Subject: Small servo motor for our placement heads

We build placement heads for a large electronics manufacturer, which goes through our terms with us every year. We need one small AC servo motor that we can keep fitting for years, and that our staff can swap without resetting the drive. We expect to take 50,000 a year.

The motor gives 50 W at 3000 rpm (0.159 N m), peaks at 0.48 N m and runs up to 5000 rpm. It starts, stops and reverses all day, so its rotor inertia should stay under 3 x 10^-6 kg m2. The shaft carries 68 N sideways at the middle of its free length, and 58 N along it either way, for 15,000 hours at rated speed.

It bolts to our plate by a 38 mm square flange: four M3 screws on a 45 mm circle, a 30 h7 pilot 3 mm high, and a plain 8 h6 shaft reaching 25 mm from the mounting face. Motors stand side by side at a 40 mm pitch, so both leads must leave on one free side. Keep within 80 mm behind the mounting face, 35 mm from the axis on the lead side (not counting the leads themselves), and 400 g.

Our drive has a DC link of 140 to 320 V and gives 1.0 A continuously and 3 A at peak. At the rated point the motor should need about 42 V. The drive supplies 5 V for feedback and reads four differential pairs: A and B at 2500 pulses a turn, an index, and serial rotor position for starting. Insulation must pass 1500 V.

The plate is aluminium, 100 x 80 x 10 mm, in air up to 40 °C. We need IP65, except at the shaft opening and the lead ends. Leads get pulled and twisted during service.

You make small motors, so dedicated tools are no surprise to us. We know that your toolroom allows one side slide per mould at most, and that final assembly is by hand.

---

**What 50 W in a 38 mm square asks**

- Torque: 50 W / 314 rad/s = 0.159 N m. The peak is three times that.
- Bearings: their centres lie 5 mm and 44.2 mm behind the mounting face, a span of 39.2 mm. The 68 N acts 17.5 mm ahead of the front one, which carries 68 x 56.7 / 39.2 = 98 N. The rear one carries 30 N.
- Feedback: 2500 pulses x 83.3 turns/s = 208 kHz at 5000 rpm.
- Insulation: the winding sees the 320 V link, whatever voltage the motor needs at its rated point.

**Where the millimetres go**

| Choice | Taken | Alternative, and why it loses |
|---|---|---|
| Body | painted lamination stack, clamped between two brackets | A 1.5 mm tube round it cuts the iron behind the slots, beside the weld grooves, from 2.65 to 1.15 mm. Half a 2.5 mm tooth needs 1.25, so the slots would have to shrink |
| Encoder | disc on the motor's own shaft | A unit with its own bearings needs two 3 mm bearings and a 5 mm coupling: 11 mm, with 7.5 mm left under the 80 mm limit |
| Fixed bearing | rear, beside the disc | With the front one fixed, the stack's height tolerance of ±0.2 mm enters a 0.3 mm optical gap, and the shim that sets the gap has to take it up as well |
| Slot insulation | one fused epoxy skin | Separate liners leave joints at the slot ends, where creepage starts |

**Torque from a 20 mm rotor**

Twelve slots and eight poles put one coil on each tooth and keep the coil ends short. The rotor is 20.0 mm across in a 20.6 mm bore, so the running gap is 0.3 mm. Its two magnet rows are staggered by 7.5 degrees, half the 15 degree cogging period.

Each coil has 60 turns of 0.27 mm wire, and four in series make a phase. At a mean turn of 56 mm, that is 13.4 m and 4.0 ohms cold, or 5.4 hot. I estimate 0.168 N m per ampere, so rated torque takes 0.159 / 0.168 = 0.95 A. Peak torque takes about 3 A.

Copper loss is 3 x 0.95² x 5.4 = 14.6 W. The current density is high, 0.95 / 0.057 = 17 A/mm², so the stator is potted in alumina-filled epoxy to carry the heat out. On the customer's plate I expect about 105 °C in the winding and 98 °C at the encoder.

The magnets give about half the inertia: 15.2 g at a radius of 8.7 mm is 1.15 x 10^-6 kg m2. With cores, shaft, rings and disc I estimate 2.45 x 10^-6. At 5000 rpm the magnets pull outward with 36 N in all. That puts 36 / 2π = 6 N into the glass band, or 3 MPa over its 2.1 mm² section.

**Keeping the gap true**

Six smaller sheets at each end of the stack enter 35 H7 registers in the brackets by 2.1 mm, 1.8 of it past the lead-in. Their rims are ground true to the bore after potting, so the stack itself centres both bearings. The fit leaves under 0.03 mm of offset.

Four M3 x 35 screws run from the flange through the stack into the rear bracket. At 0.7 N m each pulls 0.7 / (0.2 x 0.003) = 1170 N. With friction of 0.1, the joint holds 0.1 x 4670 x 0.0186 = 8.7 N m against a 0.48 N m peak.

**Thrust both ways without touching the disc**

The front bearing is a 698 and floats. A wave spring preloads it with 14 to 26 N. The rear one is a 626, clamped by a steel retainer. Inward thrust goes through the shaft's shoulder to the bracket's lip. Outward thrust goes through the hub's M2 screw, the encoder hub, the shim, the inner ring and the retainer.

Inward is worse: 58 + 26 = 84 N. The equivalent load is 0.56 x 30 + 1.55 x 84 = 147 N, and (2300 / 147)³ million turns is about 21,000 h at 3000 rpm.

The shaft is C45. Its most stressed section is the 7.7 mm relief under the front bearing, where the bending stress is about 1130 / 44.8 = 25 MPa, or 75 with a notch factor of 3, against about 250 for C45 in fatigue.

**An encoder that needs no resetting at the drive**

A 26 mm glass disc carries 1250 lines at 11 mm radius, a pitch of 0.055 mm. The chip doubles them to 2500. A shim under the hub sets the gap. The base centres on a turned boss of the rear bracket. A key through the main board turns the hub to the magnets before its screw is tightened, so every motor leaves with the same commutation angle.

**Leads on one side, moulds that open straight**

The power lead ends in a keyed plug, which drops through a window in the rear bracket into the stator's socket. Its earth core has its own screw. The encoder lead leaves through a hump on the rear cover, tilted forward by 35 degrees.

The hump's mouth must stay open for the mould's core, so a bonded lintel closes the rim afterwards, and a separate cap clamps the bush. A square crimped ferrule behind each bush sits between ribs and takes pull and twist. Stops hold the covers' gaskets at 0.8 mm from 1.0.

**Pieces at 50,000 a year**

| Pieces | Material | Process | What it asks of the shape |
|---|---|---|---|
| Brackets | A380 | die-cast, turned, milled | 0.75 degree outside draft; stock on the machined faces |
| Laminations | M270-35A | progressive die | same slots in both kinds |
| End insulators, lead cover | PBT-GF30 V0 | moulded | straight pull |
| Encoder cover, cap, lintel, base, emitter holder | PBT-GF30 | moulded | straight pull; one slide, for the label's bed |
| Shaft | C45 | cold-formed, turned, ground | steps rise from the rear to one collar |
| Rotor cores | sintered steel | pressed, reamed | constant section |
| Retainer | S355 | stamped, tapped | flat |
| Disc hub | 6061-T6 | turned, flats milled | fits cut in one chucking |
| Boards | FR4 | routed, reflowed | two encoder boards share an outline |
| Gaskets, bushes | NBR | compression moulded; cover gasket die-cut | no undercuts |

Bearings, spring, magnets, disc, chip, emitter, connectors, cables and screws are bought.

**Order of assembly, and service**

1. Weld and coat the stack, fit the insulators and pins, wind, solder on the connection board, pot, and grind the registers.
2. Press the cores on the shaft, bond and band the magnets, hang on the retainer and press on both bearings.
3. Set the rotor in the rear bracket and draw up the retainer from outside.
4. Lower the stator over the rotor on two guide rods, then add the spring, front bracket and body screws.
5. Connect the power lead and close its cover.
6. Fit the encoder, align it under power, plug in its lead and close the rear cover.

Four screws open the encoder and two open the power connection. The potted stator is replaced whole.

**Check against the brief**

| Target | Verdict |
|---|---|
| 50 W; 0.48 N m; 5000 rpm; 42 V, 1.0 A and 3 A | to be tested; estimates agree, but 0.95 of 1.0 A leaves only 5% for friction and iron loss, still to be worked out |
| Inertia under 3 x 10^-6 kg m2 | 2.45 x 10^-6 estimated; to be tested |
| Shaft loads for 15,000 h | fatigue life met: 21,000 h calculated at the rear bearing; grease life when hot to be tested |
| Flange, pilot, shaft | met: 38 mm, 3.4 mm holes on 45 mm; 30 h7, 3 mm high; 8 h6, reaching 25 mm |
| 40 mm pitch; 80 and 35 mm | met: 38.1; 72.5 and 31.5 mm, without the leads |
| 400 g | about 340 g, even with plugs on the leads; to be weighed |
| 2500 pulses, index, rotor position | disc and chip drawn; serialiser and line driver not in the model yet; signals to be tested |
| Swap without resetting | to be tested on paired motors |
| 1500 V | to be tested, on every stator |
| 40 °C air on the plate | to be tested |
| IP65; lead pull and twist | to be tested |
| One side slide per mould | met: one, in the encoder cover's mould; its tilted screw pilots are drilled |
| 50,000 a year | processes chosen for it; hours of hand assembly to be worked out; not costed |
| Fitting it for years | not shown; the maker of chip and emitter must say how long it will supply them |

Trade-offs, and what stays open:

- The encoder lead and its connectors are rated for 105 °C, only 7 K above the estimate. The power lead is rated no higher, and NBR seals stand about 100 °C. Unless measurements on the plate show more room, all need hotter grades before release.
- The 58 N outward pull exceeds the spring's force and shifts the rotor by up to an estimated 0.14 mm, which leaves 0.16 mm of optical gap. If the chip's supplier can't confirm reading at that gap, the shim or the bearing clearance must change.
- The shaft has a plain 0.6 mm gap and no seal.
- The power lead leaves toward the plate and has 22 mm in which to turn away, a bend radius of 19 mm at most. If the cable's maker doesn't allow that in service, the lead cover's exit must be turned.
- Both bearings need wide clearance, MC5, because press fits and a warm shaft take some up. The order must say so.
- The detector's pins and ratings must be confirmed with its supplier before the boards are ordered.

design.py (build123d, millimetres) builds the pieces and their assembly, and ends with product, the parts list, where each made piece names the folder of its shop programs. Its other words: bodies: what moves as one, the first standing still; joins: how the copies of a body hold; joints: a tree, each at 0 in the pose drawn; flexible: thin and springy; cables: drawn only; order: each copy with the way it comes from, and how far; show: about six seconds of the product at work; stands: false if it is held, hung or bolted down; mounted: what a wall, door or bench holds; tube: a soft hose that may be pinched shut; in_place: wound, tied or threaded where it sits; yearly: how many are made in a year; spec: the ratings, loads, sizes and flows of such a product; drives: what moves each axis; tools: tool points with their payload; tolerances: datums, sizes and fits that matter, by piece. Part 1 of 2:

FILE: design.py
"""50 W AC servo motor with a 38 mm flange: 12 slots, 8 poles, optical encoder of 2500 pulses a turn.

 Z runs along the shaft, and both cables leave toward +Y."""

from math import cos, pi, radians, sin, tan

from build123d import *


# ---- Body section, shared by the brackets, the stator and the encoder cover
BODY_R = 18.9
SCREW_X, SCREW_Y = 9.5, 16
LOBE_R = 2.7
LOBE_BLEND = 1.5
FLAT_Y = SCREW_Y + LOBE_R
BODY_HOLE_D = 3.3
CAST_DRAFT, CORE_DRAFT = 0.75, 3
LEAD_IN = 0.3

# ---- Lengths along the shaft
COVER_L = 26.9
GASKET_T, GASKET_GAP = 1.0, 0.8
REAR_L = 14.5
SHEET_T, SHEETS = 0.35, 46  # stacked to a height of 16.1 +-0.2: the die's gauge adds or drops a sheet
REGISTER_SHEETS = 6  # at each end of the stack
FRONT_L = 14.2
Z_REAR = COVER_L + GASKET_GAP
Z_STACK = Z_REAR + REAR_L
Z_FRONT = Z_STACK + SHEETS * SHEET_T
Z_FACE = Z_FRONT + FRONT_L
Z_MIDDLE = (Z_STACK + Z_FRONT) / 2
IRON_L = (SHEETS + 2 * REGISTER_SHEETS) * SHEET_T

# ---- Flange: 38 square, four M3 clearance holes on PCD 45, pilot 30 h7, shaft 8 h6
FLANGE, FLANGE_T, FLANGE_CORNER, FLANGE_EDGE, FLANGE_BLEND = 38, 6, 3, 0.8, 1
MOUNT_PCD, MOUNT_D = 45, 3.4
PILOT_D, PILOT_H, PILOT_CHAMFER = 30, 3, 0.4
RELIEF_L, RELIEF_DEPTH = 0.8, 0.15
RECESS_D, RECESS_FLOOR_D, RECESS_DEPTH = 24, 21.7, 2
OPENING_D, OPENING_CHAMFER = 9.2, 0.5
POCKET_W, POCKET_DEPTH = 6.6, 3.8
SHAFT_D, SHAFT_OUT, TIP_CHAMFER = 8, 25, 0.6
CENTRE_D, CENTRE_MOUTH, CENTRE_DEPTH = 1.6, 3.2, 3

# ---- Bearings (bore, outside, width, inner ring) and their seats
FRONT_BEARING = (SHAFT_D, 19, 6, 11.5)  # 698
REAR_BEARING = (6, 19, 6, 10.2)  # 626: C = 2.3 kN, over 20,000 h at 3000 rpm under the rated loads and the preload
RACE_W, RACE_DEPTH, BALL_PLAY = 1, 0.4, 0.02
LIP_T = 1.5
SPRING_GAP, SPRING_FREE, SPRING_T, SPRING_OD, SPRING_ID = 1.5, 3.2, 0.22, 18.6, 15  # a gap of 1.15 to 2.1 gives 26 to 14 N, under 1000 MPa
SPRING_TURNS, SPRING_WAVES = 3, 3.5
SPRING_SEAT = PILOT_H - RECESS_DEPTH - LIP_T
Z_FRONT_BEARING = Z_FACE + SPRING_SEAT - SPRING_GAP - FRONT_BEARING[2]
REGISTER_D, REGISTER_PLAY, REGISTER_DEPTH = 35, 0.02, 2.5
CAVITY_D, SCREW_BOSS_R, BOSS_CLEAR = 34.4, 2.25, 0.25
ROOM_BOSS_R, ROOM_CORNER, ROOM_PAST = 2.3, 1.1, 0.5  # the cavity as milled round the potted coil ends, and past them
FRONT_CAVITY_DEPTH, FRONT_BOSS_D, FRONT_BOSS_H = 8.2, 23.6, 1.8
CORE_POCKET_DEPTH, CORE_POCKET_W, CORE_POCKET_R = 3.4, 4.2, 14.2
CORE_POCKETS = [(22, 20), (90, 8), (158, 20), (202, 20), (270, 8), (338, 20)]  # middle, arc
REAR_WEB, REAR_LIP_D = 3.2, 16
REAR_BOSS_D, REAR_BOSS_H = 21.98, 3.9
REAR_SHOULDER = LIP_T - REAR_BOSS_H
Z_REAR_BEARING = Z_REAR + REAR_SHOULDER
Z_RETAINER = Z_REAR_BEARING + REAR_BEARING[2]
RETAINER_D, RETAINER_FLAT, RETAINER_T, RETAINER_R, RETAINER_ANGLE = 31.6, 11.6, 2, 13.3, 30
M3, M3_CORE, M3_TAP_DEPTH, M3_DRILL_DEPTH = 3, 2.5, 9.5, 10.3
M2, M2_CORE, M2_CLEAR = 2, 1.6, 2.3
PAD_STOCK, PAD_CORNER, TOP_TAP_DEPTH = 0.5, 1, 4.3

# ---- Stator
SLOTS = 12
BORE_D, TOOTH_W, SLOT_MOUTH = 20.6, 2.5, 1.6
SLOT_TOP, SLOT_FLOOR, SLOT_CORNER = 11.15, 15.7, 0.35  # along a tooth
SEAM_R, SEAM_DEPTH = 0.6, 0.15
COAT_T, COAT_R = 0.2, 17.2
FORMER_T, FORMER_H, FORMER_R, FORMER_GATE_Y = 0.8, 3.5, 16.85, 16.5
FORMER_CHEEK_H, FORMER_TIP_W = 2.2, 4.2
PEG_D, PEG_H, PEG_R, PEG_ANGLE, PEG_PLAY = 1, 1.4, 16.05, 30, 0.1
TURNS, WIRE_D, ENAMEL_D = 60, 0.27, 0.3
COIL_FROM, COIL_TO, NEEDLE_WAY = 11.55, SLOT_FLOOR - COAT_T, 0.9  # the winding needle passes between two coils
TERMINAL_R, TERMINAL_PITCH, TERMINAL_D, TERMINAL_GRIP, TERMINAL_L, TERMINAL_HOLE = 11, 2.6, 0.5, 1.7, 4.4, 0.8
TERMINAL_SEAT, WRAP_L = TERMINAL_D + 0.02, 0.9
RING_BORE, RING_OD, RING_T, RING_SKIN, POTTING_COVER = 20.4, 32, 0.8, 0.6, 1  # connection board and the resin round it
POWER_Y0, POWER_W, POWER_L, POWER_H, POWER_PITCH, POWER_WALL, POWER_OUT, POWER_PIN = 11.9, 8.2, 6.5, 4.3, 2.5, 0.45, 1.6, 0.64  # socket and plug
FORMER_SEAT = IRON_L / 2 + COAT_T
Z_RING = Z_MIDDLE - FORMER_SEAT - FORMER_H - RING_T
FRONT_ROOM_DEPTH = Z_MIDDLE + FORMER_SEAT + FORMER_H + ROOM_PAST - Z_FRONT
REAR_ROOM_DEPTH = Z_STACK - Z_RING + POTTING_COVER + ROOM_PAST

# ---- Rotor
POLES, STAGGER = 8, 7.5
CORE_D, CORE_L, CORE_BORE, CORE_PRESS = 14.9, 10.5, 9, 0.02
RIB_W, RIB_H = 0.7, 0.5
BOND = 0.05
MAGNET_T, MAGNET_EDGE, MAGNET_ARC = 2.4, 1.4, 39
BAND_T = 0.1
COLLAR_D, NECK_D, GROOVE_W, REAR_CENTRE = 10.6, 8, 1, 2.4
JOURNAL_PRESS, HUB_PLAY = 0.005, 0.006  # k5 in the bearings, a close slide in the hub
Z_SHAFT_END = 20.6
SHAFT_TAP_DEPTH, SHAFT_DRILL_DEPTH = 4.2, 5

# ---- Encoder; heights count rearward from the rear bracket
BASE_BORE, BASE_FOOT, BASE_H, BASE_WALL_T, HEAD_ROOM = 22, 2.4, 5.7, 1.4, 5.2
DOWEL_Y, DOWEL_D, DOWEL_H, DOWEL_PLAY, DOWEL_FOOT_D = 13.2, 2, 1.4, 0.1, 3.6
POST_R, POST_D, POST_HOLE = 14.6, 4.4, 2.4
TAPPING_PILOT = 1.6
PIN_R, PIN_ANGLES, PIN_D, PIN_H, PIN_BOSS_D = 15, (25, 155), 1.5, 2.5, 3.4
BOARD_FLOAT = 0.3  # room on the pins in which the detector is aligned, and which the adhesive then fills
BOARD_T, BOARD_R, BOARD_CORE_R, DETECTOR_HOLE_D, KEY_HOLE_D = 1, 16.8, 14.5, 14.6, 9.6
BOARD_LOBES = [(-42, 36), (144, 222)]
BOARD_TAB_W = 12.4
TRACK_R = 11  # 1250 lines at a pitch of 0.055, which the chip doubles
CHIP, CHIP_T, OPTICAL_GAP = 5, 0.9, 0.3
DISC_D, DISC_BORE, DISC_T = 26, 11.6, 1
DISC_FLOAT = 0.2  # room on the spigot in which the tracks are centred, and which the adhesive then fills
HUB_D, HUB_FLANGE_D, HUB_FLANGE_T, HUB_SPIGOT_L, HUB_BORE_DEPTH = 8.6, 13.4, 1, 1.2, 4.8
HUB_NOSE_D, HUB_NOSE_L, HUB_FLATS = 7, 2.3, 5.5
HUB_BORE, HUB_SPIGOT_D = REAR_BEARING[0], DISC_BORE - DISC_FLOAT
SHIM_BORE, SHIM_D, SHIM_T = 6.05, 8, 0.3  # chosen from 0.1 to 0.6 to set the optical gap
HOLDER_H, HOLDER_T, BRIDGE_H, BRIDGE_D = 8.7, 1, 4.4, 6.8
LED_D, LED_RIM_D, LED_RIM_T, LED_CAN_L, LED_L, LED_LENS_D, LED_PITCH, LED_HOLE, LED_PLAY = 4.7, 5.4, 0.4, 4.5, 5.6, 4, 2.54, 0.7, 0.1  # TO-46
LED_TAB_W, LED_TAB_R, LED_TAB_ANGLE, LED_NOTCH_W = 1.1, 3.8, 45, 1.8  # the TO-46 index tab, beside the anode, and its notch in the holder
LED_STAND = 0.3  # its metal can stands clear of the main board's copper
LED_RECESS = LED_STAND + LED_RIM_T + LED_PLAY
HEADER_Y, HEADER_PINS, HEADER_PITCH, HEADER_HOLE = -15.7, 9, 1.27, 0.65
HEADER_W, HEADER_BAR, HEADER_PIN, HEADER_STACK, HEADER_POST, HEADER_TAIL, RECEPTACLE_H = 2.1, 1, 0.4, 4, 3, 1.8, 4.3
WAYS, WAY_PITCH = 11, 1  # Molex Pico-Clasp
SOCKET_Y, SOCKET_W, SOCKET_L, SOCKET_H, PLUG_OUT, PLUG_GRIP = 12.7, 13, 5.4, 3.2, 1.5, 0.04
H_DETECTOR = BASE_H + BOARD_T
H_DISC = H_DETECTOR + CHIP_T + OPTICAL_GAP
H_MAIN = H_DETECTOR + HOLDER_H
HUB_SEAT = H_DISC + REAR_SHOULDER - SHIM_T
HUB_L = HUB_SEAT + HUB_SPIGOT_L + HUB_NOSE_L

# ---- Encoder cover, its cable hump and the cap on the hump
COVER_WALL, MOULD_DRAFT, COVER_EDGE = 1.6, 0.6, 1
HUMP_HALF, HUMP_KNEE, HUMP_LEAN, HUMP_TOP = SCREW_X + LOBE_R, 18, 9, 33
HUMP_REAR_Y, HUMP_SLOPE = 23.8, 20
CABLE_Y, CABLE_Z, CABLE_TILT = 25.4, 21.8, 35  # where the cable passes the seam
CAP_T, CAP_SCREW_X, CAP_SEAT, CAP_NOTCH_W = 4, 8.4, 2.8, 4.8
CAP_PILOT_DEPTH = 4.9
HOLLOW_HALF, HOLLOW_Y = 6.4, 27.9  # the hump's hollow leaves the bush a land all round
SADDLE_X, SADDLE_Y, SADDLE_T = 2.6, 24.3, 2  # the ribs in it that hold the ferrule
LINTEL_L, LINTEL_T = 14.4, 2
NOTCH_R, NOTCH_DEPTH, NOTCH_ANGLES, COVER_HOLE_DRAFT = 2.6, 2.1, (20, 160, 300, 240), 0.55
STOP_R = 17.6
TAB_ANGLE, TAB_ARC, TAB_T, TAB_ROOT, TAB_OVER = 30, 14, 0.85, 1.3, 1.9
LABEL_Z, LABEL_W, LABEL_ARC, LABEL_T = 14.5, 20, 88, 0.1
LABEL_BED_W, LABEL_BED_ARC, LABEL_BED_DEPTH = 20.8, 92, 0.15
CABLE_D, CABLE_HOLE = 6.2, 6.4
BUSH_FLANGE = (16.6, 11.6)
BUSH_D, BUSH_BORE, BUSH_H, BUSH_TAPER = 8.3, 5.8, 2, 5
FERRULE_W, FERRULE_CORNER, FERRULE_L, FERRULE_BITE, FERRULE_PLAY = 7, 1.5, 1.8, 0.3, 0.2

# ---- Lead cover; its origin lies between its two screws, on the gasket
Z_LEAD = 39.4
LEAD_REAR, LEAD_FRONT, LEAD_H, LEAD_WALL, LEAD_EDGE = 11.2, 11.1, 12, 1.4, 0.8
LEAD_HALF, LEAD_TOP_HALF, LEAD_SKIRT, LEAD_DRAFT = 11.2, 9, 2.7, 2
LEAD_BACK_H, LEAD_SLOPE = 5, 41
LEAD_SCREW_X, LEAD_SEAT, LEAD_RECESS_W, LEAD_TUBE_D = 6.4, 4.7, 4.8, 4.2
LEAD_CABLE_H, LEAD_SLOT_R = 5.6, 3.9
LEAD_BUSH_R, LEAD_BUSH_L, LEAD_RIB_T, SQUEEZE = 5, 2.4, 1.1, 0.1
LEAD_GASKET_BAND, LEAD_LIP = 2.2, 0.6
WINDOW_W, WINDOW_FLOOR, WINDOW_DEPTH, WINDOW_CORNER = 9, 3.3, 3.2, 1.25
EARTH_X, Z_EARTH, EARTH_TURN = -6.5, 32.2, 62
LUG_T, LUG_REACH, LUG_BEND, LUG_BARREL_D, LUG_BARREL_L = 0.4, 2.4, 25, 2.4, 2.4

# ---- Screws and cable dressing
WASHER_D, WASHER_T = 4.4, 0.5
RETAINER_SCREW, HUB_SCREW, COVER_SCREW, BODY_SCREW, CAP_SCREW, BOARD_SCREW, EARTH_SCREW = 6, 8, 30, 35, 7, 20, 4
LEAD_SCREW = 8  # its tip stays clear of the stator's register
JACKET_BORE, Z_JACKET, JACKET_IN = 4.8, 43.3, FERRULE_L + SQUEEZE
POWER_CORE_D, POWER_LAY, SIGNAL_CORE_D, SIGNAL_LAY = 1.8, 1.3, 0.8, 1.6
SLEEVE_L, SLEEVE_NECK, SLEEVE_CONE, SLEEVE_T, MARKER_L = 12.5, 3.5, 1.5, 0.6, 5
TIE_W, TIE_T, TIE_HEAD, BUNDLE_PITCH = 2.5, 0.9, 4.6, 6.6
POWER_TIE, ENCODER_TIE = 7.5, 14  # beyond the tie that bundles both cables

# ---- Frames of the encoder, the seam of the hump, its back and the lead cover
ENCODER = Pos(0, 0, Z_REAR) * Rot(0, 180, 0)
SEAM = Plane((0, CABLE_Y, CABLE_Z), x_dir=(-1, 0, 0), z_dir=(0, cos(radians(CABLE_TILT)), sin(radians(CABLE_TILT))))
BACK = Plane((0, HUMP_REAR_Y, 0), x_dir=(-1, 0, 0), z_dir=(0, cos(radians(HUMP_SLOPE)), -sin(radians(HUMP_SLOPE))))
LEAD = Plane((0, FLAT_Y + GASKET_GAP, Z_LEAD), x_dir=(-1, 0, 0), z_dir=(0, 1, 0))
SCREWS = [(sx * SCREW_X, sy * SCREW_Y) for sy in (1, -1) for sx in (1, -1)]
UP = (Align.CENTER, Align.CENTER, Align.MIN)
DOWN = (Align.CENTER, Align.CENTER, Align.MAX)


def polar(radius, angle):
    return radius * cos(radians(angle)), radius * sin(radians(angle))


def slope(angle):
    return tan(radians(angle))


def both_sides(points):
    """A symmetric outline from its right half."""
    return points + [(-x, y) for x, y in reversed(points) if x]


def around(radius, first, count):
    return [polar(radius, first + k * 360 / count) for k in range(count)]


RETAINER_HOLES = around(RETAINER_R, RETAINER_ANGLE, 3)
TOP_HOLES = [(LEAD_SCREW_X, Z_LEAD - Z_REAR), (-LEAD_SCREW_X, Z_LEAD - Z_REAR), (EARTH_X, Z_EARTH - Z_REAR)]
POSTS = around(POST_R, 0, 2)
PEGS = around(PEG_R, PEG_ANGLE, 3)
TERMINALS = [Rot(0, 0, k * 360 / SLOTS) * Pos(TERMINAL_R, side * TERMINAL_PITCH / 2) for k in range(SLOTS) for side in (-1, 1)]
PINS = [polar(PIN_R, angle) for angle in PIN_ANGLES]


# ================================================================ sketches


def profile(points, plane=Plane.XZ):
    with BuildSketch() as sketch:
        with BuildLine():
            Polyline(*points, close=True)
        make_face()
    return plane * sketch.sketch


def drafted(sketch, amount, angle):
    """An extrusion whose sides lean in by angle as they leave the sketch, or out if it is negative."""
    solids = []
    for face in sketch.faces():
        way = face.normal_at() * amount
        prism, base = Solid.extrude(face, way), Plane(face.center(), z_dir=way)
        sides = prism.faces().filter_by(lambda f: abs(f.normal_at().dot(base.z_dir)) < 0.5)
        solids.append(prism.draft(sides, base, angle))
    return solids


def body_outline(top=None, grow=0):
    """The round body with its four screw lobes; top squares off the cable side."""
    radius, lobe = BODY_R + grow, LOBE_R + grow
    with BuildSketch() as sketch:
        Circle(radius)
        Rectangle(2 * radius + 1, 2 * (SCREW_Y + lobe), mode=Mode.INTERSECT)
        with GridLocations(0, 2 * SCREW_Y, 1, 2):
            SlotCenterToCenter(2 * SCREW_X, 2 * lobe)
        if top:
            add(top)
        waists = sketch.vertices().filter_by(lambda v: abs(abs(v.X) - SCREW_X - lobe) < 0.5 and abs(Vector(v).length - radius) < 0.01)
        fillet(waists, LOBE_BLEND - grow)
    return sketch.sketch


def pad_outline():
    """The rear bracket's top as cast, before its flat is milled."""
    with BuildSketch() as sketch:
        with Locations((0, FLAT_Y + PAD_STOCK)):
            Rectangle(2 * HUMP_HALF, FLAT_Y / 2, align=(Align.CENTER, Align.MAX))
        fillet(sketch.vertices().group_by(Axis.Y)[-1], PAD_CORNER)
    return sketch.sketch


def hump_outline():
    return profile(both_sides([(HUMP_HALF, FLAT_Y / 2), (HUMP_HALF, HUMP_KNEE), (HUMP_HALF - (HUMP_TOP - HUMP_KNEE) * slope(HUMP_LEAN), HUMP_TOP)]), Plane.XY)


def cover_room():
    """The inside of the encoder cover at its rim: round, flat between the lower screw tubes, and open to the hump between the upper ones."""
    with BuildSketch() as sketch:
        Circle(BODY_R - COVER_WALL - 0.01)
        Rectangle(2 * SCREW_X, 2 * (BODY_R - COVER_WALL))
        with Locations(*SCREWS):
            Circle(LOBE_R, mode=Mode.SUBTRACT)
        fillet(sketch.vertices().filter_by(lambda v: abs(v.Y) > SCREW_Y / 2), 0.5)
        Rectangle(2 * HOLLOW_HALF, HOLLOW_Y, align=(Align.CENTER, Align.MIN))
        with Locations((0, SADDLE_Y)), GridLocations(2 * HOLLOW_HALF, 0, 2, 1):
            RectangleRounded(2 * (HOLLOW_HALF - SADDLE_X), SADDLE_T, 0.5, mode=Mode.SUBTRACT)
    return sketch.sketch


def beside_tooth(along, across):
    """A point of the slot that lies on +X, measured from the tooth below it."""
    point = Vector(along, across).rotate(Axis.Z, -180 / SLOTS)
    return point.X, point.Y


def slot_outline(inset=0):
    """The slot as punched, or with an inset as coated."""
    half, mouth, top, side, floor = radians(180 / SLOTS), SLOT_MOUTH / 2 - inset, SLOT_TOP + inset, TOOTH_W / 2 + inset, SLOT_FLOOR - inset
    lower = [(BORE_D / 2 - 1, -mouth), beside_tooth(top, (top * sin(half) - mouth) / cos(half)), beside_tooth(top, side), beside_tooth(floor, side)]
    with BuildSketch() as sketch:
        add(profile([*lower, (floor / cos(half), 0), *((x, -y) for x, y in reversed(lower))], Plane.XY))
        fillet(sketch.vertices().filter_by(lambda v: v.X > BORE_D / 2), SLOT_CORNER - inset)
    return sketch.sketch


def slotted(outline, inset=0):
    with BuildSketch() as sketch:
        add(outline)
        Circle(BORE_D / 2, mode=Mode.SUBTRACT)
        with PolarLocations(0, SLOTS, 180 / SLOTS):
            add(slot_outline(inset), mode=Mode.SUBTRACT)
    return sketch.sketch


def seam_places():
    """Centres of the shallow grooves that take the laser seams, behind the slots."""
    half, out = 180 / SLOTS, SEAM_R - SEAM_DEPTH
    x, y = polar(BODY_R + out, half)
    return [(sx * a, sy * b) for a, b in ((x, y), (FLAT_Y * slope(half), FLAT_Y + out)) for sx in (1, -1) for sy in (1, -1)]


def stator_outline():
    with BuildSketch() as sketch:
        add(body_outline())
        with Locations(*seam_places()):
            Circle(SEAM_R, mode=Mode.SUBTRACT)
    return sketch.sketch


def register_outline(stock=0):
    with BuildSketch() as sketch:
        Circle((REGISTER_D - REGISTER_PLAY) / 2 + stock)
        with Locations(*SCREWS):
            Circle(BODY_HOLE_D / 2 + 0.1, mode=Mode.SUBTRACT)
        fillet(sketch.vertices(), 0.3)
    return sketch.sketch


def board_outline():
    """Both encoder boards: round, with lobes between the cover's screw tubes and a tab for the pin header."""
    with BuildSketch() as sketch:
        for start, end in BOARD_LOBES:
            add(profile([(0, 0), *(polar(2 * BOARD_R, a) for a in (start, (start + end) / 2, end))], Plane.XY))
        Circle(BOARD_R, mode=Mode.INTERSECT)
        Circle(BOARD_CORE_R)
        Rectangle(BOARD_TAB_W, BOARD_R, align=(Align.CENTER, Align.MAX))
        corners = sketch.vertices().filter_by(lambda v: abs(v.X) > 1 and abs(v.Y) > 1)
        fillet(corners, 0.5)
    return sketch.sketch


def retainer_outline():
    """A triangle with a screw in each cut corner; one side leaves room for the power socket."""
    with BuildSketch() as sketch:
        RegularPolygon(RETAINER_FLAT, 3, major_radius=False, rotation=RETAINER_ANGLE)
        Circle(RETAINER_D / 2, mode=Mode.INTERSECT)
        fillet(sketch.vertices().filter_by(lambda v: abs(v.Y) > 0.1), RETAINER_T)
    return sketch.sketch


def notch_outline(width, reach, rotation=0):
    """A round-ended notch that opens along its rotation."""
    with BuildSketch() as sketch:
        with Locations(Rot(0, 0, rotation) * Pos(reach / 2, 0)):
            SlotCenterToCenter(reach, width)
    return sketch.sketch


def arch_outline(radius, height):
    """A doorway round the power cable, whose sides lean for draft."""
    x, rise = polar(radius, LEAD_DRAFT)
    foot = x + (height + rise) * slope(LEAD_DRAFT)
    with BuildSketch() as sketch:
        with BuildLine():
            Polyline((-x, height + rise), (-foot, 0), (foot, 0), (x, height + rise))
            ThreePointArc((x, height + rise), (0, height + radius), (-x, height + rise))
        make_face()
    return sketch.sketch


# ================================================================ brackets


def room_outline(boss_r=ROOM_BOSS_R, corner=ROOM_CORNER):
    """Round the coil ends, between the bosses of the body screws"""
    with BuildSketch() as sketch:
        Circle(CAVITY_D / 2)
        with Locations(*SCREWS):
            Circle(boss_r, mode=Mode.SUBTRACT)
        fillet(sketch.vertices().filter_by(lambda v: abs(v.Y) > 1), corner)
    return sketch.sketch


def coil_room(depth):
    """The hollow for the coil ends as cast; it runs from its mouth along +Z"""
    room = drafted(room_outline(SCREW_BOSS_R, 1), depth, CORE_DRAFT / 2)[0]
    return room.fillet(0.6, room.edges().group_by(Axis.Z)[-1])


def flange_blend():
    """The cove between the flange's back and the body; it runs out at the flange's sides."""
    parting = Plane.XY.offset(FLANGE_EDGE - FLANGE_T)
    with BuildPart() as part:
        add(drafted(parting * body_outline(), -FLANGE_EDGE - 2 * FLANGE_BLEND, CAST_DRAFT))
        add(drafted(parting * body_outline(grow=FLANGE_BLEND + 0.05), -FLANGE_EDGE, CAST_DRAFT))
        fillet(part.faces().filter_by(Plane.XY).sort_by(Axis.Z)[1].inner_wires()[0].edges(), FLANGE_BLEND)
        with BuildSketch(parting, mode=Mode.PRIVATE) as sides:
            RectangleRounded(FLANGE, FLANGE, FLANGE_CORNER)
        add(drafted(sides.sketch, -FLANGE_T, CAST_DRAFT), mode=Mode.INTERSECT)
    return part.part


def front_blank(stock=0):
    """The front bracket's cast form, with stock on the faces that are turned."""
    floor = FRONT_CAVITY_DEPTH - FRONT_L
    with BuildPart() as part:
        with BuildSketch(Plane.XY.offset(-FLANGE_T), mode=Mode.PRIVATE) as flange:
            RectangleRounded(FLANGE + 0.1, FLANGE + 0.1, FLANGE_CORNER)
        add(drafted(flange.sketch, FLANGE_T + stock, CAST_DRAFT))
        fillet(part.edges().group_by(Axis.Z)[0], FLANGE_EDGE)
        add(drafted(Plane.XY.offset(FLANGE_EDGE - FLANGE_T) * body_outline(), FLANGE_T - FLANGE_EDGE - FRONT_L - stock, CAST_DRAFT))
        add(flange_blend())
        add(Pos(0, 0, -FRONT_L - stock) * coil_room(FRONT_CAVITY_DEPTH + stock), mode=Mode.SUBTRACT)
        with Locations((0, 0, floor)):  # bearing boss
            Cone(FRONT_BOSS_D / 2 - FRONT_BOSS_H * slope(CORE_DRAFT), FRONT_BOSS_D / 2, FRONT_BOSS_H, align=DOWN)
        # Core pockets keep the flange's walls even
        with BuildSketch(Plane.XY.offset(floor - 1), mode=Mode.PRIVATE) as pockets:
            for middle, arc in CORE_POCKETS:
                with BuildLine(mode=Mode.PRIVATE) as path:
                    CenterArc((0, 0), CORE_POCKET_R, middle - arc / 2, arc)
                SlotArc(path.line.edge(), CORE_POCKET_W)
        for core in drafted(pockets.sketch, CORE_POCKET_DEPTH + 1, CORE_DRAFT):
            add(core.fillet(FLANGE_EDGE, core.edges().group_by(Axis.Z)[-1]), mode=Mode.SUBTRACT)
        # Pockets for the heads of the body screws
        for x, y in SCREWS:
            pocket = Pos(x, y, -POCKET_DEPTH) * notch_outline(POCKET_W - 2 * POCKET_DEPTH * slope(CORE_DRAFT), POCKET_W, 90 if y > 0 else 270)
            add(drafted(pocket, POCKET_DEPTH + 1, -CORE_DRAFT), mode=Mode.SUBTRACT)
    return part.part


def make_front_bracket():
    pilot_r, register_r, seat_r, opening_r = PILOT_D / 2, REGISTER_D / 2, FRONT_BEARING[1] / 2, OPENING_D / 2
    floor, boss_top = PILOT_H - RECESS_DEPTH, FRONT_CAVITY_DEPTH - FRONT_L - FRONT_BOSS_H
    with BuildPart() as part:
        add(front_blank())
        revolve(profile([(0, 0), (pilot_r - RELIEF_DEPTH, 0), (pilot_r - RELIEF_DEPTH, RELIEF_L / 2), (pilot_r, RELIEF_L), (pilot_r, PILOT_H - PILOT_CHAMFER),
                         (pilot_r - PILOT_CHAMFER, PILOT_H), (RECESS_D / 2, PILOT_H), (RECESS_FLOOR_D / 2, floor), (0, floor)]), Axis.Z)
        # Register for the stator
        revolve(profile([(0, -FRONT_L), (register_r + LEAD_IN, -FRONT_L), (register_r, LEAD_IN - FRONT_L), (register_r, REGISTER_DEPTH - FRONT_L),
                         (0, REGISTER_DEPTH - FRONT_L)]), Axis.Z, mode=Mode.SUBTRACT)
        # The coil room is milled true to the register, to clear the potted coil ends
        extrude(Plane.XY.offset(-FRONT_L) * room_outline(), amount=FRONT_ROOM_DEPTH, mode=Mode.SUBTRACT)
        # Seat of the 698 bearing (19 H7) and the shaft's opening
        revolve(profile([(0, boss_top), (seat_r + LEAD_IN, boss_top), (seat_r, boss_top + LEAD_IN), (seat_r, SPRING_SEAT), (opening_r, SPRING_SEAT),
                         (opening_r, floor - OPENING_CHAMFER), (opening_r + OPENING_CHAMFER, floor), (0, floor)]), Axis.Z, mode=Mode.SUBTRACT)
        with PolarLocations(MOUNT_PCD / 2, 4, 45):
            Hole(MOUNT_D / 2)
        with Locations(*SCREWS):
            Hole(BODY_HOLE_D / 2)
    return part.part


def rear_blank(stock=0):
    """The rear bracket's cast form, with stock on the faces that are turned."""
    with BuildPart() as part:
        outline = Plane.XY.offset(REAR_L) * body_outline(pad_outline())
        add(drafted(outline, -REAR_L - stock, CAST_DRAFT))
        if stock:
            add(drafted(outline, stock, CORE_DRAFT))
        add(Pos(0, 0, REAR_L + stock) * Rot(0, 180, 0) * coil_room(REAR_L + stock - REAR_WEB), mode=Mode.SUBTRACT)
    return part.part


def make_rear_bracket():
    boss_r, register_r, seat_r, lip_r = REAR_BOSS_D / 2, REGISTER_D / 2, REAR_BEARING[1] / 2, REAR_LIP_D / 2
    with BuildPart() as part:
        add(rear_blank())
        split(bisect_by=Plane.XZ.offset(-FLAT_Y))
        # Boss that centres the encoder base, register for the stator, seat of the 626 bearing (19 H7)
        revolve(profile([(0, 0), (0, -REAR_BOSS_H), (boss_r - LEAD_IN, -REAR_BOSS_H), (boss_r, LEAD_IN - REAR_BOSS_H), (boss_r, 0)]), Axis.Z)
        revolve(profile([(0, REAR_L), (0, REAR_L - REGISTER_DEPTH), (register_r, REAR_L - REGISTER_DEPTH), (register_r, REAR_L - LEAD_IN),
                         (register_r + LEAD_IN, REAR_L)]), Axis.Z, mode=Mode.SUBTRACT)
        revolve(profile([(0, -REAR_BOSS_H), (lip_r, -REAR_BOSS_H), (lip_r, REAR_SHOULDER), (seat_r, REAR_SHOULDER), (seat_r, REAR_WEB - LEAD_IN),
                         (seat_r + LEAD_IN, REAR_WEB), (0, REAR_WEB)]), Axis.Z, mode=Mode.SUBTRACT)
        # The coil room is milled true to the register, to clear the potted coil ends
        extrude(Plane.XY.offset(REAR_L) * room_outline(), amount=-REAR_ROOM_DEPTH, mode=Mode.SUBTRACT)
        # M3 for the body screws, in line with M2 for the encoder cover
        with Locations(*[(x, y, REAR_L) for x, y in SCREWS]):
            Hole(M3 / 2, M3_TAP_DEPTH)
            Hole(M3_CORE / 2, M3_DRILL_DEPTH)
            Hole(M2 / 2)
        # Holes for the retainer's screws, M2 for the encoder's, and the hole for its dowel
        for places, diameter, depth in ((RETAINER_HOLES, M2_CLEAR, REAR_WEB), (POSTS, M2, REAR_WEB), ([(0, DOWEL_Y)], DOWEL_D + DOWEL_PLAY, DOWEL_H + LEAD_IN)):
            with Locations(*places):
                Cylinder(diameter / 2, depth, align=UP, mode=Mode.SUBTRACT)
        # Window down which the stator's power socket slides, M2 for the lead cover and the earth screw
        with BuildSketch(Plane.XZ.offset(-FLAT_Y)):
            with Locations((0, WINDOW_FLOOR)):
                RectangleRounded(WINDOW_W, REAR_L, WINDOW_CORNER, align=(Align.CENTER, Align.MIN))
        extrude(amount=WINDOW_DEPTH, mode=Mode.SUBTRACT)
        with Locations(Plane.XZ.offset(-FLAT_Y)), Locations(*TOP_HOLES):
            Cylinder(M2 / 2, TOP_TAP_DEPTH, align=UP, mode=Mode.SUBTRACT)
    return part.part


def make_bearing_retainer():
    """It bears on the outer ring alone, 0.4 clear of the bracket, so that the screws' torque sets the clamp: 750 N"""
    with BuildPart() as part:
        extrude(retainer_outline(), amount=RETAINER_T)
        Hole(REAR_LIP_D / 2)
        with Locations(*RETAINER_HOLES):
            Hole(M2 / 2)
    return part.part


# ================================================================ stator


def lamination(outline, holes, diameter):
    with BuildPart() as part:
        extrude(slotted(outline), amount=SHEET_T)
        with Locations(*holes):
            Hole(diameter / 2)
    return part.part


def make_stator_lamination():
    return lamination(stator_outline(), SCREWS, BODY_HOLE_D)


def make_register_lamination():
    """Its rim is ground true to the bore on the finished stator; its holes take the end insulator's pegs"""
    return lamination(register_outline(), PEGS, PEG_D + PEG_PLAY)


def between_bosses(radius, clear=BOSS_CLEAR):
    """A disc with notches that clear the bosses in the brackets"""
    with BuildSketch() as sketch:
        Circle(radius)
        with Locations(*SCREWS):
            Circle(SCREW_BOSS_R + clear, mode=Mode.SUBTRACT)
    return sketch.sketch


def make_slot_insulation():
    """Epoxy powder, fused on the stack: one skin without a joint over the slots, the tooth tips and both end faces"""
    with BuildPart() as part:
        extrude(slotted(between_bosses(COAT_R, -COAT_T), COAT_T), amount=FORMER_SEAT, both=True)
        extrude(slotted(register_outline()), amount=IRON_L / 2, both=True, mode=Mode.SUBTRACT)
        with Locations(*PEGS):
            Hole((PEG_D + PEG_PLAY) / 2)
    return part.part


def make_end_insulator():
    with BuildSketch() as cheeks:
        with PolarLocations(COIL_FROM, SLOTS):
            Rectangle(COIL_FROM - BORE_D / 2 + 1, FORMER_TIP_W, align=(Align.MAX, Align.CENTER))
        Circle(BORE_D / 2, mode=Mode.SUBTRACT)
    with BuildSketch() as ring:
        add(between_bosses(FORMER_R))
        RegularPolygon(COIL_TO, SLOTS, major_radius=False, rotation=180 / SLOTS, mode=Mode.SUBTRACT)
        fillet(ring.vertices().filter_by(lambda v: Vector(v).length < FORMER_R - 0.1), SLOT_CORNER - COAT_T)
    with BuildPart() as part:
        with BuildSketch():
            add(slotted(between_bosses(FORMER_R), COAT_T))
            add(cheeks.sketch)
        extrude(amount=FORMER_T)
        # Outer ring and inner cheeks hold the coil ends
        add(drafted(Plane.XY.offset(FORMER_T) * ring.sketch, FORMER_H - FORMER_T, MOULD_DRAFT))
        extrude(Plane.XY.offset(FORMER_T) * cheeks.sketch, amount=FORMER_CHEEK_H - FORMER_T)
        # A flat keeps the gate's vestige off the bracket
        split(bisect_by=Plane.XZ.offset(-FORMER_GATE_Y))
        # Holes for the terminal pins, and tapered pegs that locate it on the stack
        with Locations(*[Pos(0, 0, FORMER_CHEEK_H) * place for place in TERMINALS]):
            Hole(TERMINAL_SEAT / 2, TERMINAL_GRIP)
        with Locations(*PEGS):
            Cone(PEG_D / 2 - PEG_H * slope(CORE_DRAFT), PEG_D / 2, PEG_H, align=DOWN)
    return part.part


def make_terminal_pin():  # its point finds the hole in the connection board
    with BuildPart() as part:
        Cylinder(TERMINAL_D / 2, TERMINAL_L, align=DOWN)
        chamfer(part.edges().filter_by(GeomType.CIRCLE), TERMINAL_D / 4)
    return part.part


def make_coil():
    """Round the tooth on +X; the winder wraps each end on a terminal pin. The enamelled wire fills 62% of its section"""
    width, length = TOOTH_W + 2 * COAT_T, 2 * (FORMER_SEAT + FORMER_T)
    wrap_z = -FORMER_SEAT - FORMER_CHEEK_H - 0.1
    with BuildPart() as part:
        for along in (COIL_FROM, COIL_TO):
            build = along * slope(180 / SLOTS) - NEEDLE_WAY / 2 - width / 2
            with BuildSketch(Plane.YZ.offset(along)):
                RectangleRounded(width + 2 * build, length + 2 * build, build)
        loft(ruled=True)
        corner = SLOT_CORNER - COAT_T
        extrude(profile(both_sides([(width / 2, 0), (width / 2, COIL_TO - corner), (width / 2 + corner, COIL_TO), (width / 2 + corner, BODY_R)]), Plane.XY.rotated((0, 0, -90))),
                amount=length / 2, both=True, mode=Mode.SUBTRACT)
        for side in (1, -1):
            with Locations((TERMINAL_R, side * TERMINAL_PITCH / 2, wrap_z)):
                Cylinder(TERMINAL_D / 2 + ENAMEL_D - 0.02, WRAP_L, align=DOWN)
                with Locations(Pos(TERMINAL_D / 2, 0, -ENAMEL_D) * Rot(0, 70, 0)):
                    Cylinder(WIRE_D / 2, 1.5, align=UP)
                Cylinder(TERMINAL_D / 2, WRAP_L, align=DOWN, mode=Mode.SUBTRACT)
    return part.part


def ring_outline():
    return between_bosses(RING_OD / 2, BOSS_CLEAR + RING_SKIN)


def make_connection_board():
    with BuildPart() as part:
        with BuildSketch():
            add(ring_outline())
            Circle(RING_BORE / 2, mode=Mode.SUBTRACT)
            with Locations(*TERMINALS):
                Circle(TERMINAL_HOLE / 2, mode=Mode.SUBTRACT)
        extrude(amount=RING_T)
    return part.part


def power_shell(inset=0):
    """The power socket's section, or with an inset its plug's: two cut corners let the plug in one way only."""
    half, top, bottom, key = POWER_W / 2 - inset, -inset, inset - POWER_H, 0.6
    return profile(both_sides([(half, top), (half, bottom + key), (half - key, bottom)]))


def make_power_socket():
    """It hangs under the connection board, with its mouth toward +Y"""
    with BuildPart() as part:
        extrude(power_shell(), amount=POWER_L, dir=(0, 1, 0))
        extrude(Pos(0, POWER_L) * power_shell(POWER_WALL), amount=POWER_L - 1, dir=(0, -1, 0), mode=Mode.SUBTRACT)
        with Locations((0, 1, -POWER_H / 2)), GridLocations(POWER_PITCH, 0, 3, 1):
            Box(POWER_PIN, POWER_L - 2.5, POWER_PIN, align=(Align.CENTER, Align.MIN, Align.CENTER))
    return part.part


def make_power_plug():
    """Its crimped contacts are drawn as tight holes"""
    with BuildPart() as part:
        extrude(Pos(0, 1) * power_shell(POWER_WALL + 0.02), amount=POWER_L - 1 + POWER_OUT, dir=(0, 1, 0))
        with Locations((0, 1, -POWER_H / 2)), GridLocations(POWER_PITCH, 0, 3, 1):
            Box(POWER_PIN - PLUG_GRIP, POWER_L - 2, POWER_PIN + 0.1, align=(Align.CENTER, Align.MIN, Align.CENTER), mode=Mode.SUBTRACT)
    return part.part


# The stator's pieces, placed about the middle of its stack
FORMER_PLACES = [turn * Pos(0, 0, FORMER_SEAT) for turn in (Rot(0, 180, 0), Rot())]
COIL_PLACES = [Rot(0, 0, k * 360 / SLOTS) for k in range(SLOTS)]
TERMINAL_PLACES = [Pos(0, 0, TERMINAL_GRIP - FORMER_SEAT - FORMER_CHEEK_H) * place for place in TERMINALS]
RING_PLACE = Pos(0, 0, Z_RING - Z_MIDDLE)
POWER_PLACE = RING_PLACE * Pos(0, POWER_Y0)


def make_stator_potting():
    """Epoxy, cast under vacuum round a stepped mandrel in the bore: it shuts the slots' mouths and buries coils, pins and board"""
    front, rear = FORMER_SEAT + FORMER_H, Z_RING - Z_MIDDLE - POTTING_COVER
    with BuildPart() as part:
        extrude(Plane.XY.offset(front) * between_bosses(FORMER_R), amount=rear - front)
        # The mandrel's pilot passes through the connection board, and it draws out toward the front
        with Locations((0, 0, front)):
            CounterBoreHole(RING_BORE / 2, BORE_D / 2, 2 * front - RING_SKIN)
        extrude(slotted(register_outline(), COAT_T), amount=FORMER_SEAT, both=True, mode=Mode.SUBTRACT)
        extrude(POWER_PLACE * power_shell(), amount=POWER_L, dir=(0, 1, 0), mode=Mode.SUBTRACT)
        extrude(RING_PLACE * ring_outline(), amount=RING_T, mode=Mode.SUBTRACT)
        for piece, places in ((make_terminal_pin(), TERMINAL_PLACES), (make_end_insulator(), FORMER_PLACES), (make_coil(), COIL_PLACES)):
            add([place * piece for place in places], mode=Mode.SUBTRACT)
    return part.solids().sort_by(SortBy.VOLUME)[-1]  # without the pockets that no resin reaches


# ================================================================ rotor


def shaft_steps():
    """Diameter and end of each step, from the encoder end."""
    steps = [(HUB_BORE - HUB_PLAY, Z_REAR_BEARING), (REAR_BEARING[0] + JOURNAL_PRESS, Z_RETAINER), (NECK_D, Z_MIDDLE - CORE_L),
             (CORE_BORE + CORE_PRESS, Z_MIDDLE + CORE_L), (COLLAR_D, Z_FRONT_BEARING),
             (FRONT_BEARING[0] + JOURNAL_PRESS, Z_FRONT_BEARING + FRONT_BEARING[2]), (SHAFT_D, Z_FACE + SHAFT_OUT)]
    return [(diameter, z - Z_SHAFT_END) for diameter, z in steps]


def shaft_reliefs():
    """Diameter and start of the grinding reliefs: beside each shoulder that a ring or core stands on, and where a journal ends."""
    hub, rear, _, seat, collar, front, _ = shaft_steps()
    return [(rear[0], hub[1] - GROOVE_W), (rear[0], rear[1] - GROOVE_W), (seat[0], seat[1] - GROOVE_W), (front[0], collar[1]), front]


def make_shaft():
    start = 0
    with BuildPart() as part:
        for diameter, end in shaft_steps():
            with Locations((0, 0, start)):
                Cylinder(diameter / 2, end - start, align=UP)
            start = end
        rims = part.edges().filter_by(GeomType.CIRCLE).group_by(Axis.Z)
        chamfer([rims[k].sort_by(SortBy.RADIUS)[-1] for k in (0, 3)], LEAD_IN)
        chamfer(part.edges().group_by(Axis.Z)[-1], TIP_CHAMFER)
        for diameter, z in shaft_reliefs():
            add(Pos(0, 0, z) * tube(diameter - 2 * RELIEF_DEPTH, COLLAR_D, GROOVE_W), mode=Mode.SUBTRACT)
        with Locations((0, 0, start)):
            CounterSinkHole(CENTRE_D / 2, CENTRE_MOUTH / 2, CENTRE_DEPTH, 60)
        # M2 for the disc hub, in the rear centre hole
        with Locations(Rot(180, 0, 0)):
            CounterSinkHole(M2 / 2, REAR_CENTRE / 2, SHAFT_TAP_DEPTH, 60)
            Hole(M2_CORE / 2, SHAFT_DRILL_DEPTH)
    return part.part


def core_outline():
    with BuildSketch() as sketch:
        Circle(CORE_D / 2)
        with PolarLocations(CORE_D / 2, POLES, 180 / POLES):
            RectangleRounded(2 * RIB_H, RIB_W, 0.2)
    return sketch.sketch


def make_rotor_core():  # the ribs space the magnets
    with BuildPart() as part:
        extrude(core_outline(), amount=CORE_L)
        Hole(CORE_BORE / 2)
    return part.part


def make_magnet():  # crowned for a sinusoidal field
    inner, half = CORE_D / 2 + BOND, MAGNET_ARC / 2
    with BuildPart() as part:
        with BuildSketch():
            with BuildLine():
                bed = ThreePointArc(polar(inner, -half), (inner, 0), polar(inner, half))
                crown = ThreePointArc(polar(inner + MAGNET_EDGE, -half), (inner + MAGNET_T, 0), polar(inner + MAGNET_EDGE, half))
                Line(bed @ 0, crown @ 0)
                Line(bed @ 1, crown @ 1)
            make_face()
        extrude(amount=CORE_L)
    return part.part


def tube(bore, outside, length):
    with BuildPart() as part:
        Cylinder(outside / 2, length, align=UP)
        Hole(bore / 2)
    return part.part


def make_magnet_band():
    bore = CORE_D + 2 * (BOND + MAGNET_T)
    return tube(bore, bore + 2 * BAND_T, 2 * CORE_L)


def make_inner_ring(bore, outside, width, inner):
    half = [(bore / 2, 0.2), (bore / 2 + 0.2, 0), (inner / 2, 0), (inner / 2, width / 2 - RACE_W), (inner / 2 - RACE_DEPTH, width / 2 - RACE_W / 2)]
    with BuildPart() as part:
        revolve(profile(half + [(r, width - z) for r, z in reversed(half)]), Axis.Z)
    return part.part


def make_outer_ring(bore, outside, width, inner):
    """With the balls, and the shields set back from its faces."""
    land, back, edge = (outside - (outside - bore) / 4) / 2, 0.2, 0.2
    race = inner / 2 + BALL_PLAY
    half = [(race - RACE_DEPTH, width / 2 - RACE_W / 2), (race, width / 2 - RACE_W), (race + back, width / 2 - RACE_W), (race + back, back), (land, back), (land, 0), (outside / 2 - edge, 0), (outside / 2, edge)]
    with BuildPart() as part:
        revolve(profile(half + [(r, width - z) for r, z in reversed(half)]), Axis.Z)
    return part.part


def make_wave_washer():
    """Flat wire, coiled crest to crest; it is drawn a little into its seats"""
    halves, steps, height = round(2 * SPRING_WAVES), 6, SPRING_GAP + 0.08
    pitch = height / SPRING_TURNS
    crests = [k // halves * pitch + 0.005 + k % 2 * (pitch - SPRING_T - 0.01) - height / 2 for k in range(halves * SPRING_TURNS)]
    crests.append(crests[-2])
    levels = [a + (b - a) * (1 - cos(pi * k / steps)) / 2 for a, b in zip(crests, crests[1:]) for k in range(steps)]
    with BuildPart() as part:
        rims = [Edge.make_spline([Vector(*polar(d / 2, k * 360 / halves / steps), z) for k, z in enumerate(levels)], parameters=list(range(len(levels))))
                for d in (SPRING_ID, SPRING_OD)]
        extrude(Face.make_surface_from_curves(*rims), amount=SPRING_T, dir=(0, 0, 1))
    return part.part


# ================================================================ encoder


def with_bosses(radius):
    """A disc with bosses for the encoder's screws and pins."""
    with BuildSketch() as sketch:
        Circle(radius)
        with Locations(*POSTS):
            Circle(POST_D / 2)
        with Locations(*PINS):
            Circle(PIN_BOSS_D / 2)
        fillet(sketch.vertices().filter_by(lambda v: abs(Vector(v).length - radius) < 0.01), 0.5)
    return sketch.sketch

def base_moulding(stock=0):
    """The encoder's base, with stock in its bore. It stands over the heads of the retainer's screws."""
    deck, bore_r = Plane.XY.offset(BASE_FOOT), BASE_BORE / 2
    with BuildPart() as part:
        extrude(deck * with_bosses(BOARD_CORE_R), amount=REAR_BOSS_H - BASE_FOOT)
        with BuildSketch(deck, mode=Mode.PRIVATE) as feet:
            Circle(bore_r + BASE_WALL_T + 0.3)
            with Locations(*POSTS):
                Circle(POST_D / 2)
            with Locations((0, DOWEL_Y - 0.6)):
                Circle(DOWEL_FOOT_D / 2)
            with Locations(*RETAINER_HOLES):
                Circle(HEAD_ROOM / 2, mode=Mode.SUBTRACT)
        extrude(feet.sketch, amount=-BASE_FOOT)
        with BuildSketch(Plane.XY.offset(REAR_BOSS_H)):
            add(with_bosses(BOARD_CORE_R))
            Circle(BOARD_CORE_R - BASE_WALL_T, mode=Mode.SUBTRACT)
            with Locations(*POSTS):
                Circle(POST_D / 2)
        extrude(amount=BASE_H - REAR_BOSS_H)
        revolve(profile([(0, 0), (bore_r + LEAD_IN, 0), (bore_r - stock, LEAD_IN + stock), (bore_r - stock, REAR_BOSS_H), (0, REAR_BOSS_H)]), Axis.Z, mode=Mode.SUBTRACT)
        with Locations(*[(x, y, BASE_H) for x, y in PINS]):
            Cylinder(PIN_D / 2, PIN_H, align=UP)
        with Locations((0, DOWEL_Y)):
            Cylinder(DOWEL_D / 2, DOWEL_H, align=DOWN)
        levels = part.edges().group_by(Axis.Z)
        chamfer(levels[0] + levels[-1], LEAD_IN)
        with Locations(*POSTS):
            Cone(M2_CLEAR / 2, M2_CLEAR / 2 + BASE_H * slope(MOULD_DRAFT), BASE_H, align=UP, mode=Mode.SUBTRACT)
    return part.part


def make_encoder_base():
    """Its reamed bore (22 H7) centres it on the bracket's boss, and its dowel clocks it."""
    return base_moulding()


def encoder_board(holes):
    with BuildPart() as part:
        with BuildSketch():
            add(board_outline())
            with Locations(*POSTS):
                Circle(POST_HOLE / 2, mode=Mode.SUBTRACT)
            with Locations((0, HEADER_Y)), GridLocations(HEADER_PITCH, 0, HEADER_PINS, 1):
                Circle(HEADER_HOLE / 2, mode=Mode.SUBTRACT)
            for place, diameter in holes:
                with Locations(place):
                    Circle(diameter / 2, mode=Mode.SUBTRACT)
        extrude(amount=BOARD_T)
    return part.part


def make_detector_board():
    return encoder_board([((0, 0), DETECTOR_HOLE_D), *((pin, PIN_D + BOARD_FLOAT) for pin in PINS)])


def make_main_board():
    """A tubular key on the hub's flats, and a driver inside it, pass through its middle."""
    return encoder_board([((0, 0), KEY_HOLE_D), *(((side * LED_PITCH / 2, -TRACK_R), LED_HOLE) for side in (1, -1))])


def emitter_notch():
    """The way for the emitter's tab, through the rim of the holder's boss."""
    return drafted(Pos(0, -TRACK_R, HOLDER_H) * notch_outline(LED_NOTCH_W, LED_TAB_R, LED_TAB_ANGLE), -LED_RECESS, CORE_DRAFT)[0]


def make_emitter_holder():
    """A dust ring between the two boards, with a boss that aims the emitter at the code tracks."""
    top, bore_r = Plane.XY.offset(HOLDER_H), BOARD_CORE_R - HOLDER_T
    with BuildPart() as part:
        add(drafted(top * with_bosses(BOARD_CORE_R), -HOLDER_H, MOULD_DRAFT))
        flare = HOLDER_H * slope(MOULD_DRAFT)
        Cone(bore_r, bore_r - flare, HOLDER_H, align=UP, mode=Mode.SUBTRACT)
        with Locations((0, -TRACK_R, HOLDER_H)):
            Cone(BRIDGE_D / 2 - BRIDGE_H * slope(MOULD_DRAFT), BRIDGE_D / 2, BRIDGE_H, align=DOWN)
            Cone((LED_D + LED_PLAY) / 2, (LED_D + LED_PLAY) / 2 + BRIDGE_H * slope(MOULD_DRAFT), BRIDGE_H, align=DOWN, mode=Mode.SUBTRACT)
            Cylinder(LED_RIM_D / 2 + LED_PLAY, LED_RECESS, align=DOWN, mode=Mode.SUBTRACT)
        add(emitter_notch(), mode=Mode.SUBTRACT)
        # Grooves for the screws, holes for the base's pins, and a notch over the chip
        for place, way in zip(POSTS, (180, 0)):
            add(drafted(Pos(place) * notch_outline(POST_HOLE, POST_HOLE, way), HOLDER_H, MOULD_DRAFT), mode=Mode.SUBTRACT)
        with Locations(*PINS):
            Cone(PIN_D / 2 + flare, PIN_D / 2, HOLDER_H, align=UP, mode=Mode.SUBTRACT)
        with Locations((0, -TRACK_R)):
            Box(CHIP + 1.4, 2 * CHIP, CHIP_T + 0.2, align=UP, mode=Mode.SUBTRACT)
    return part.part


def make_disc_hub():
    """Its screw draws it, over the shim, against the rear bearing's inner ring; a key on its flats sets and holds it."""
    bore_r, nose_r, spigot_r, neck = HUB_BORE / 2, HUB_NOSE_D / 2, HUB_SPIGOT_D / 2, HUB_SEAT + HUB_SPIGOT_L
    with BuildPart() as part:
        revolve(profile([(bore_r + LEAD_IN, 0), (HUB_D / 2, 0), (HUB_D / 2, HUB_SEAT - HUB_FLANGE_T), (HUB_FLANGE_D / 2, HUB_SEAT - HUB_FLANGE_T),
                         (HUB_FLANGE_D / 2, HUB_SEAT), (spigot_r, HUB_SEAT), (spigot_r, neck - LEAD_IN), (spigot_r - LEAD_IN, neck), (nose_r, neck),
                         (nose_r, HUB_L - LEAD_IN), (nose_r - LEAD_IN, HUB_L), (M2_CLEAR / 2, HUB_L), (M2_CLEAR / 2, HUB_BORE_DEPTH), (bore_r, HUB_BORE_DEPTH),
                         (bore_r, LEAD_IN)]), Axis.Z)
        with Locations((0, 0, neck)), PolarLocations(HUB_FLATS / 2, 2, 90):
            Box(HUB_NOSE_D, HUB_NOSE_D, HUB_NOSE_L, align=(Align.MIN, Align.CENTER, Align.MIN), mode=Mode.SUBTRACT)
    return part.part


def make_code_disc():
    return tube(DISC_BORE, DISC_D, DISC_T)


def make_detector_chip():
    """Its photodiodes lie as a phased array under a glass lid, so that it needs no slit mask."""
    with BuildPart() as part:
        Box(CHIP, CHIP, CHIP_T, align=UP)
    return part.part


def make_emitter():
    """A point source at the focus of the lens in its can, which makes the beam parallel."""
    with BuildPart() as part:
        with BuildSketch(Plane.XZ):
            with BuildLine():
                can = Polyline((0, -LED_L), (0, 0), (LED_RIM_D / 2, 0), (LED_RIM_D / 2, -LED_RIM_T), (LED_D / 2, -LED_RIM_T), (LED_D / 2, -LED_CAN_L), (LED_LENS_D / 2, -LED_CAN_L))
                TangentArc(can @ 0, can @ 1, tangent=(1, 0))
            make_face()
        revolve()
        Box(LED_TAB_R, LED_TAB_W, LED_RIM_T, rotation=(0, 0, LED_TAB_ANGLE), align=(Align.MIN, Align.CENTER, Align.MAX))
        with GridLocations(LED_PITCH, 0, 2, 1):
            Cylinder(0.225, LED_STAND + BOARD_T + 0.8, align=UP)
    return part.part


def make_pin_header():
    """A board stacker: two plastic bars on a row of pins."""
    with BuildPart() as part:
        with Locations((0, 0, 0), (0, 0, HEADER_STACK - HEADER_BAR)):
            Box(HEADER_W, HEADER_PINS * HEADER_PITCH, HEADER_BAR, align=UP)
        with Locations((0, 0, -HEADER_TAIL)), GridLocations(0, HEADER_PITCH, 1, HEADER_PINS):
            Box(HEADER_PIN, HEADER_PIN, HEADER_TAIL + HEADER_STACK + HEADER_POST, align=UP)
    return part.part


def make_pin_socket():
    """It hangs under the main board. Its spring contacts are drawn as tight holes"""
    with BuildPart() as part:
        Box(HEADER_W, HEADER_PINS * HEADER_PITCH + HEADER_PIN, RECEPTACLE_H, align=DOWN)
        with GridLocations(0, HEADER_PITCH, 1, HEADER_PINS):
            Box(HEADER_PIN, HEADER_PIN / 2, HEADER_TAIL, align=UP)
        with Locations((0, 0, -RECEPTACLE_H)), GridLocations(0, HEADER_PITCH, 1, HEADER_PINS):
            Box(HEADER_PIN - PLUG_GRIP, HEADER_PIN + 0.1, HEADER_POST + 0.4, align=UP, mode=Mode.SUBTRACT)
    return part.part


def plug_nose(grip=0):
    """The plug's section inside the socket: its two keys lie at the top only."""
    width = WAYS * WAY_PITCH + grip
    return profile(both_sides([(width / 2, 0.5), (width / 2, 1.6), (width / 2 + 0.4, 1.6), (width / 2 + 0.4, SOCKET_H - 0.5)]))


def make_encoder_socket():
    with BuildPart() as part:
        Box(SOCKET_W, SOCKET_L, SOCKET_H, align=(Align.CENTER, Align.MAX, Align.MIN))
        extrude(plug_nose(), amount=SOCKET_L - 1, dir=(0, -1, 0), mode=Mode.SUBTRACT)
    return part.part


def make_encoder_plug():
    with BuildPart() as part:
        with Locations((0, 0, SOCKET_H / 2)):
            Box(SOCKET_W - 1, PLUG_OUT, SOCKET_H - 0.4, align=(Align.CENTER, Align.MIN, Align.CENTER))
        extrude(plug_nose(PLUG_GRIP), amount=SOCKET_L - 1.2, dir=(0, -1, 0))
    return part.part


# ================================================================ covers and seals


def cover_radius(z):
    return BODY_R - (COVER_L - z) * slope(MOULD_DRAFT)


def skin_patch(width, arc, outer, inner):
    """A patch of the encoder cover's conical skin on -X, between two depths."""
    low, high = LABEL_Z - width / 2, LABEL_Z + width / 2
    section = [(cover_radius(z) - depth, z) for z, depth in ((low, inner), (low, outer), (high, outer), (high, inner))]
    with BuildPart() as part:
        revolve(profile(section, Plane.XZ.rotated((0, 0, 180 - arc / 2))), Axis.Z, arc)
    return part.part


def cover_tab():
    """One of the tabs that reach over the rear bracket and keep the gasket in."""
    inner, outer, low, high = BODY_R + 0.05, BODY_R + TAB_T, COVER_L - TAB_ROOT, COVER_L + TAB_OVER
    with BuildPart() as part:
        revolve(profile([(BODY_R - 0.5, low), (outer, low), (outer, high), (inner, high), (inner, COVER_L), (BODY_R - 0.5, COVER_L)],
                        Plane.XZ.rotated((0, 0, -TAB_ARC / 2))), Axis.Z, TAB_ARC)
        fillet(part.faces().filter_by(GeomType.CYLINDER).sort_by(lambda f: f.radius)[-1].edges(), 0.45)
    return part.part


def cover_skin():
    """The encoder cover before it is hollowed."""
    with BuildPart() as part:
        add(drafted(Plane.XY.offset(COVER_L) * body_outline(hump_outline()), -COVER_L, MOULD_DRAFT))
        split(bisect_by=BACK, keep=Keep.BOTTOM)
        on_back = lambda e: all(abs(BACK.to_local_coords(e @ t).Z) < 0.01 for t in (0, 1))
        fillet([e for e in part.edges() if (on_back(e) and e.center().Y < HUMP_TOP - 0.5) or e.bounding_box().max.Z < 0.01], COVER_EDGE)
        split(bisect_by=SEAM, keep=Keep.BOTTOM)
    return part.part


def cover_stops(play=0):
    with BuildSketch() as sketch:
        with Locations(*SCREWS):
            Circle(LOBE_R - 0.1 + play)
        Circle(STOP_R + play, mode=Mode.INTERSECT)
    return sketch.sketch


def cover_core():
    """The room and the hump's hollow, with the bosses round the screws' notches left out"""
    with BuildPart() as part:
        add(drafted(Plane.XY.offset(COVER_L) * cover_room(), COVER_WALL - COVER_L, MOULD_DRAFT))
        split(bisect_by=BACK.offset(-COVER_WALL), keep=Keep.BOTTOM)
        with Locations(*SCREWS):
            Cone(NOTCH_R + 1.4, NOTCH_R + 1.2, NOTCH_DEPTH + COVER_WALL, align=UP, mode=Mode.SUBTRACT)
    return part.part


def ferrule_seat():
    """A step in both ribs takes the ferrule's flats and its end"""
    with BuildPart() as part:
        with Locations((0, SADDLE_Y, COVER_L)):
            Box(FERRULE_W + FERRULE_PLAY, 2 * SADDLE_T, COVER_L / 2, align=DOWN)
        split(bisect_by=SEAM.offset(-FERRULE_L - FERRULE_PLAY))
    return part.part
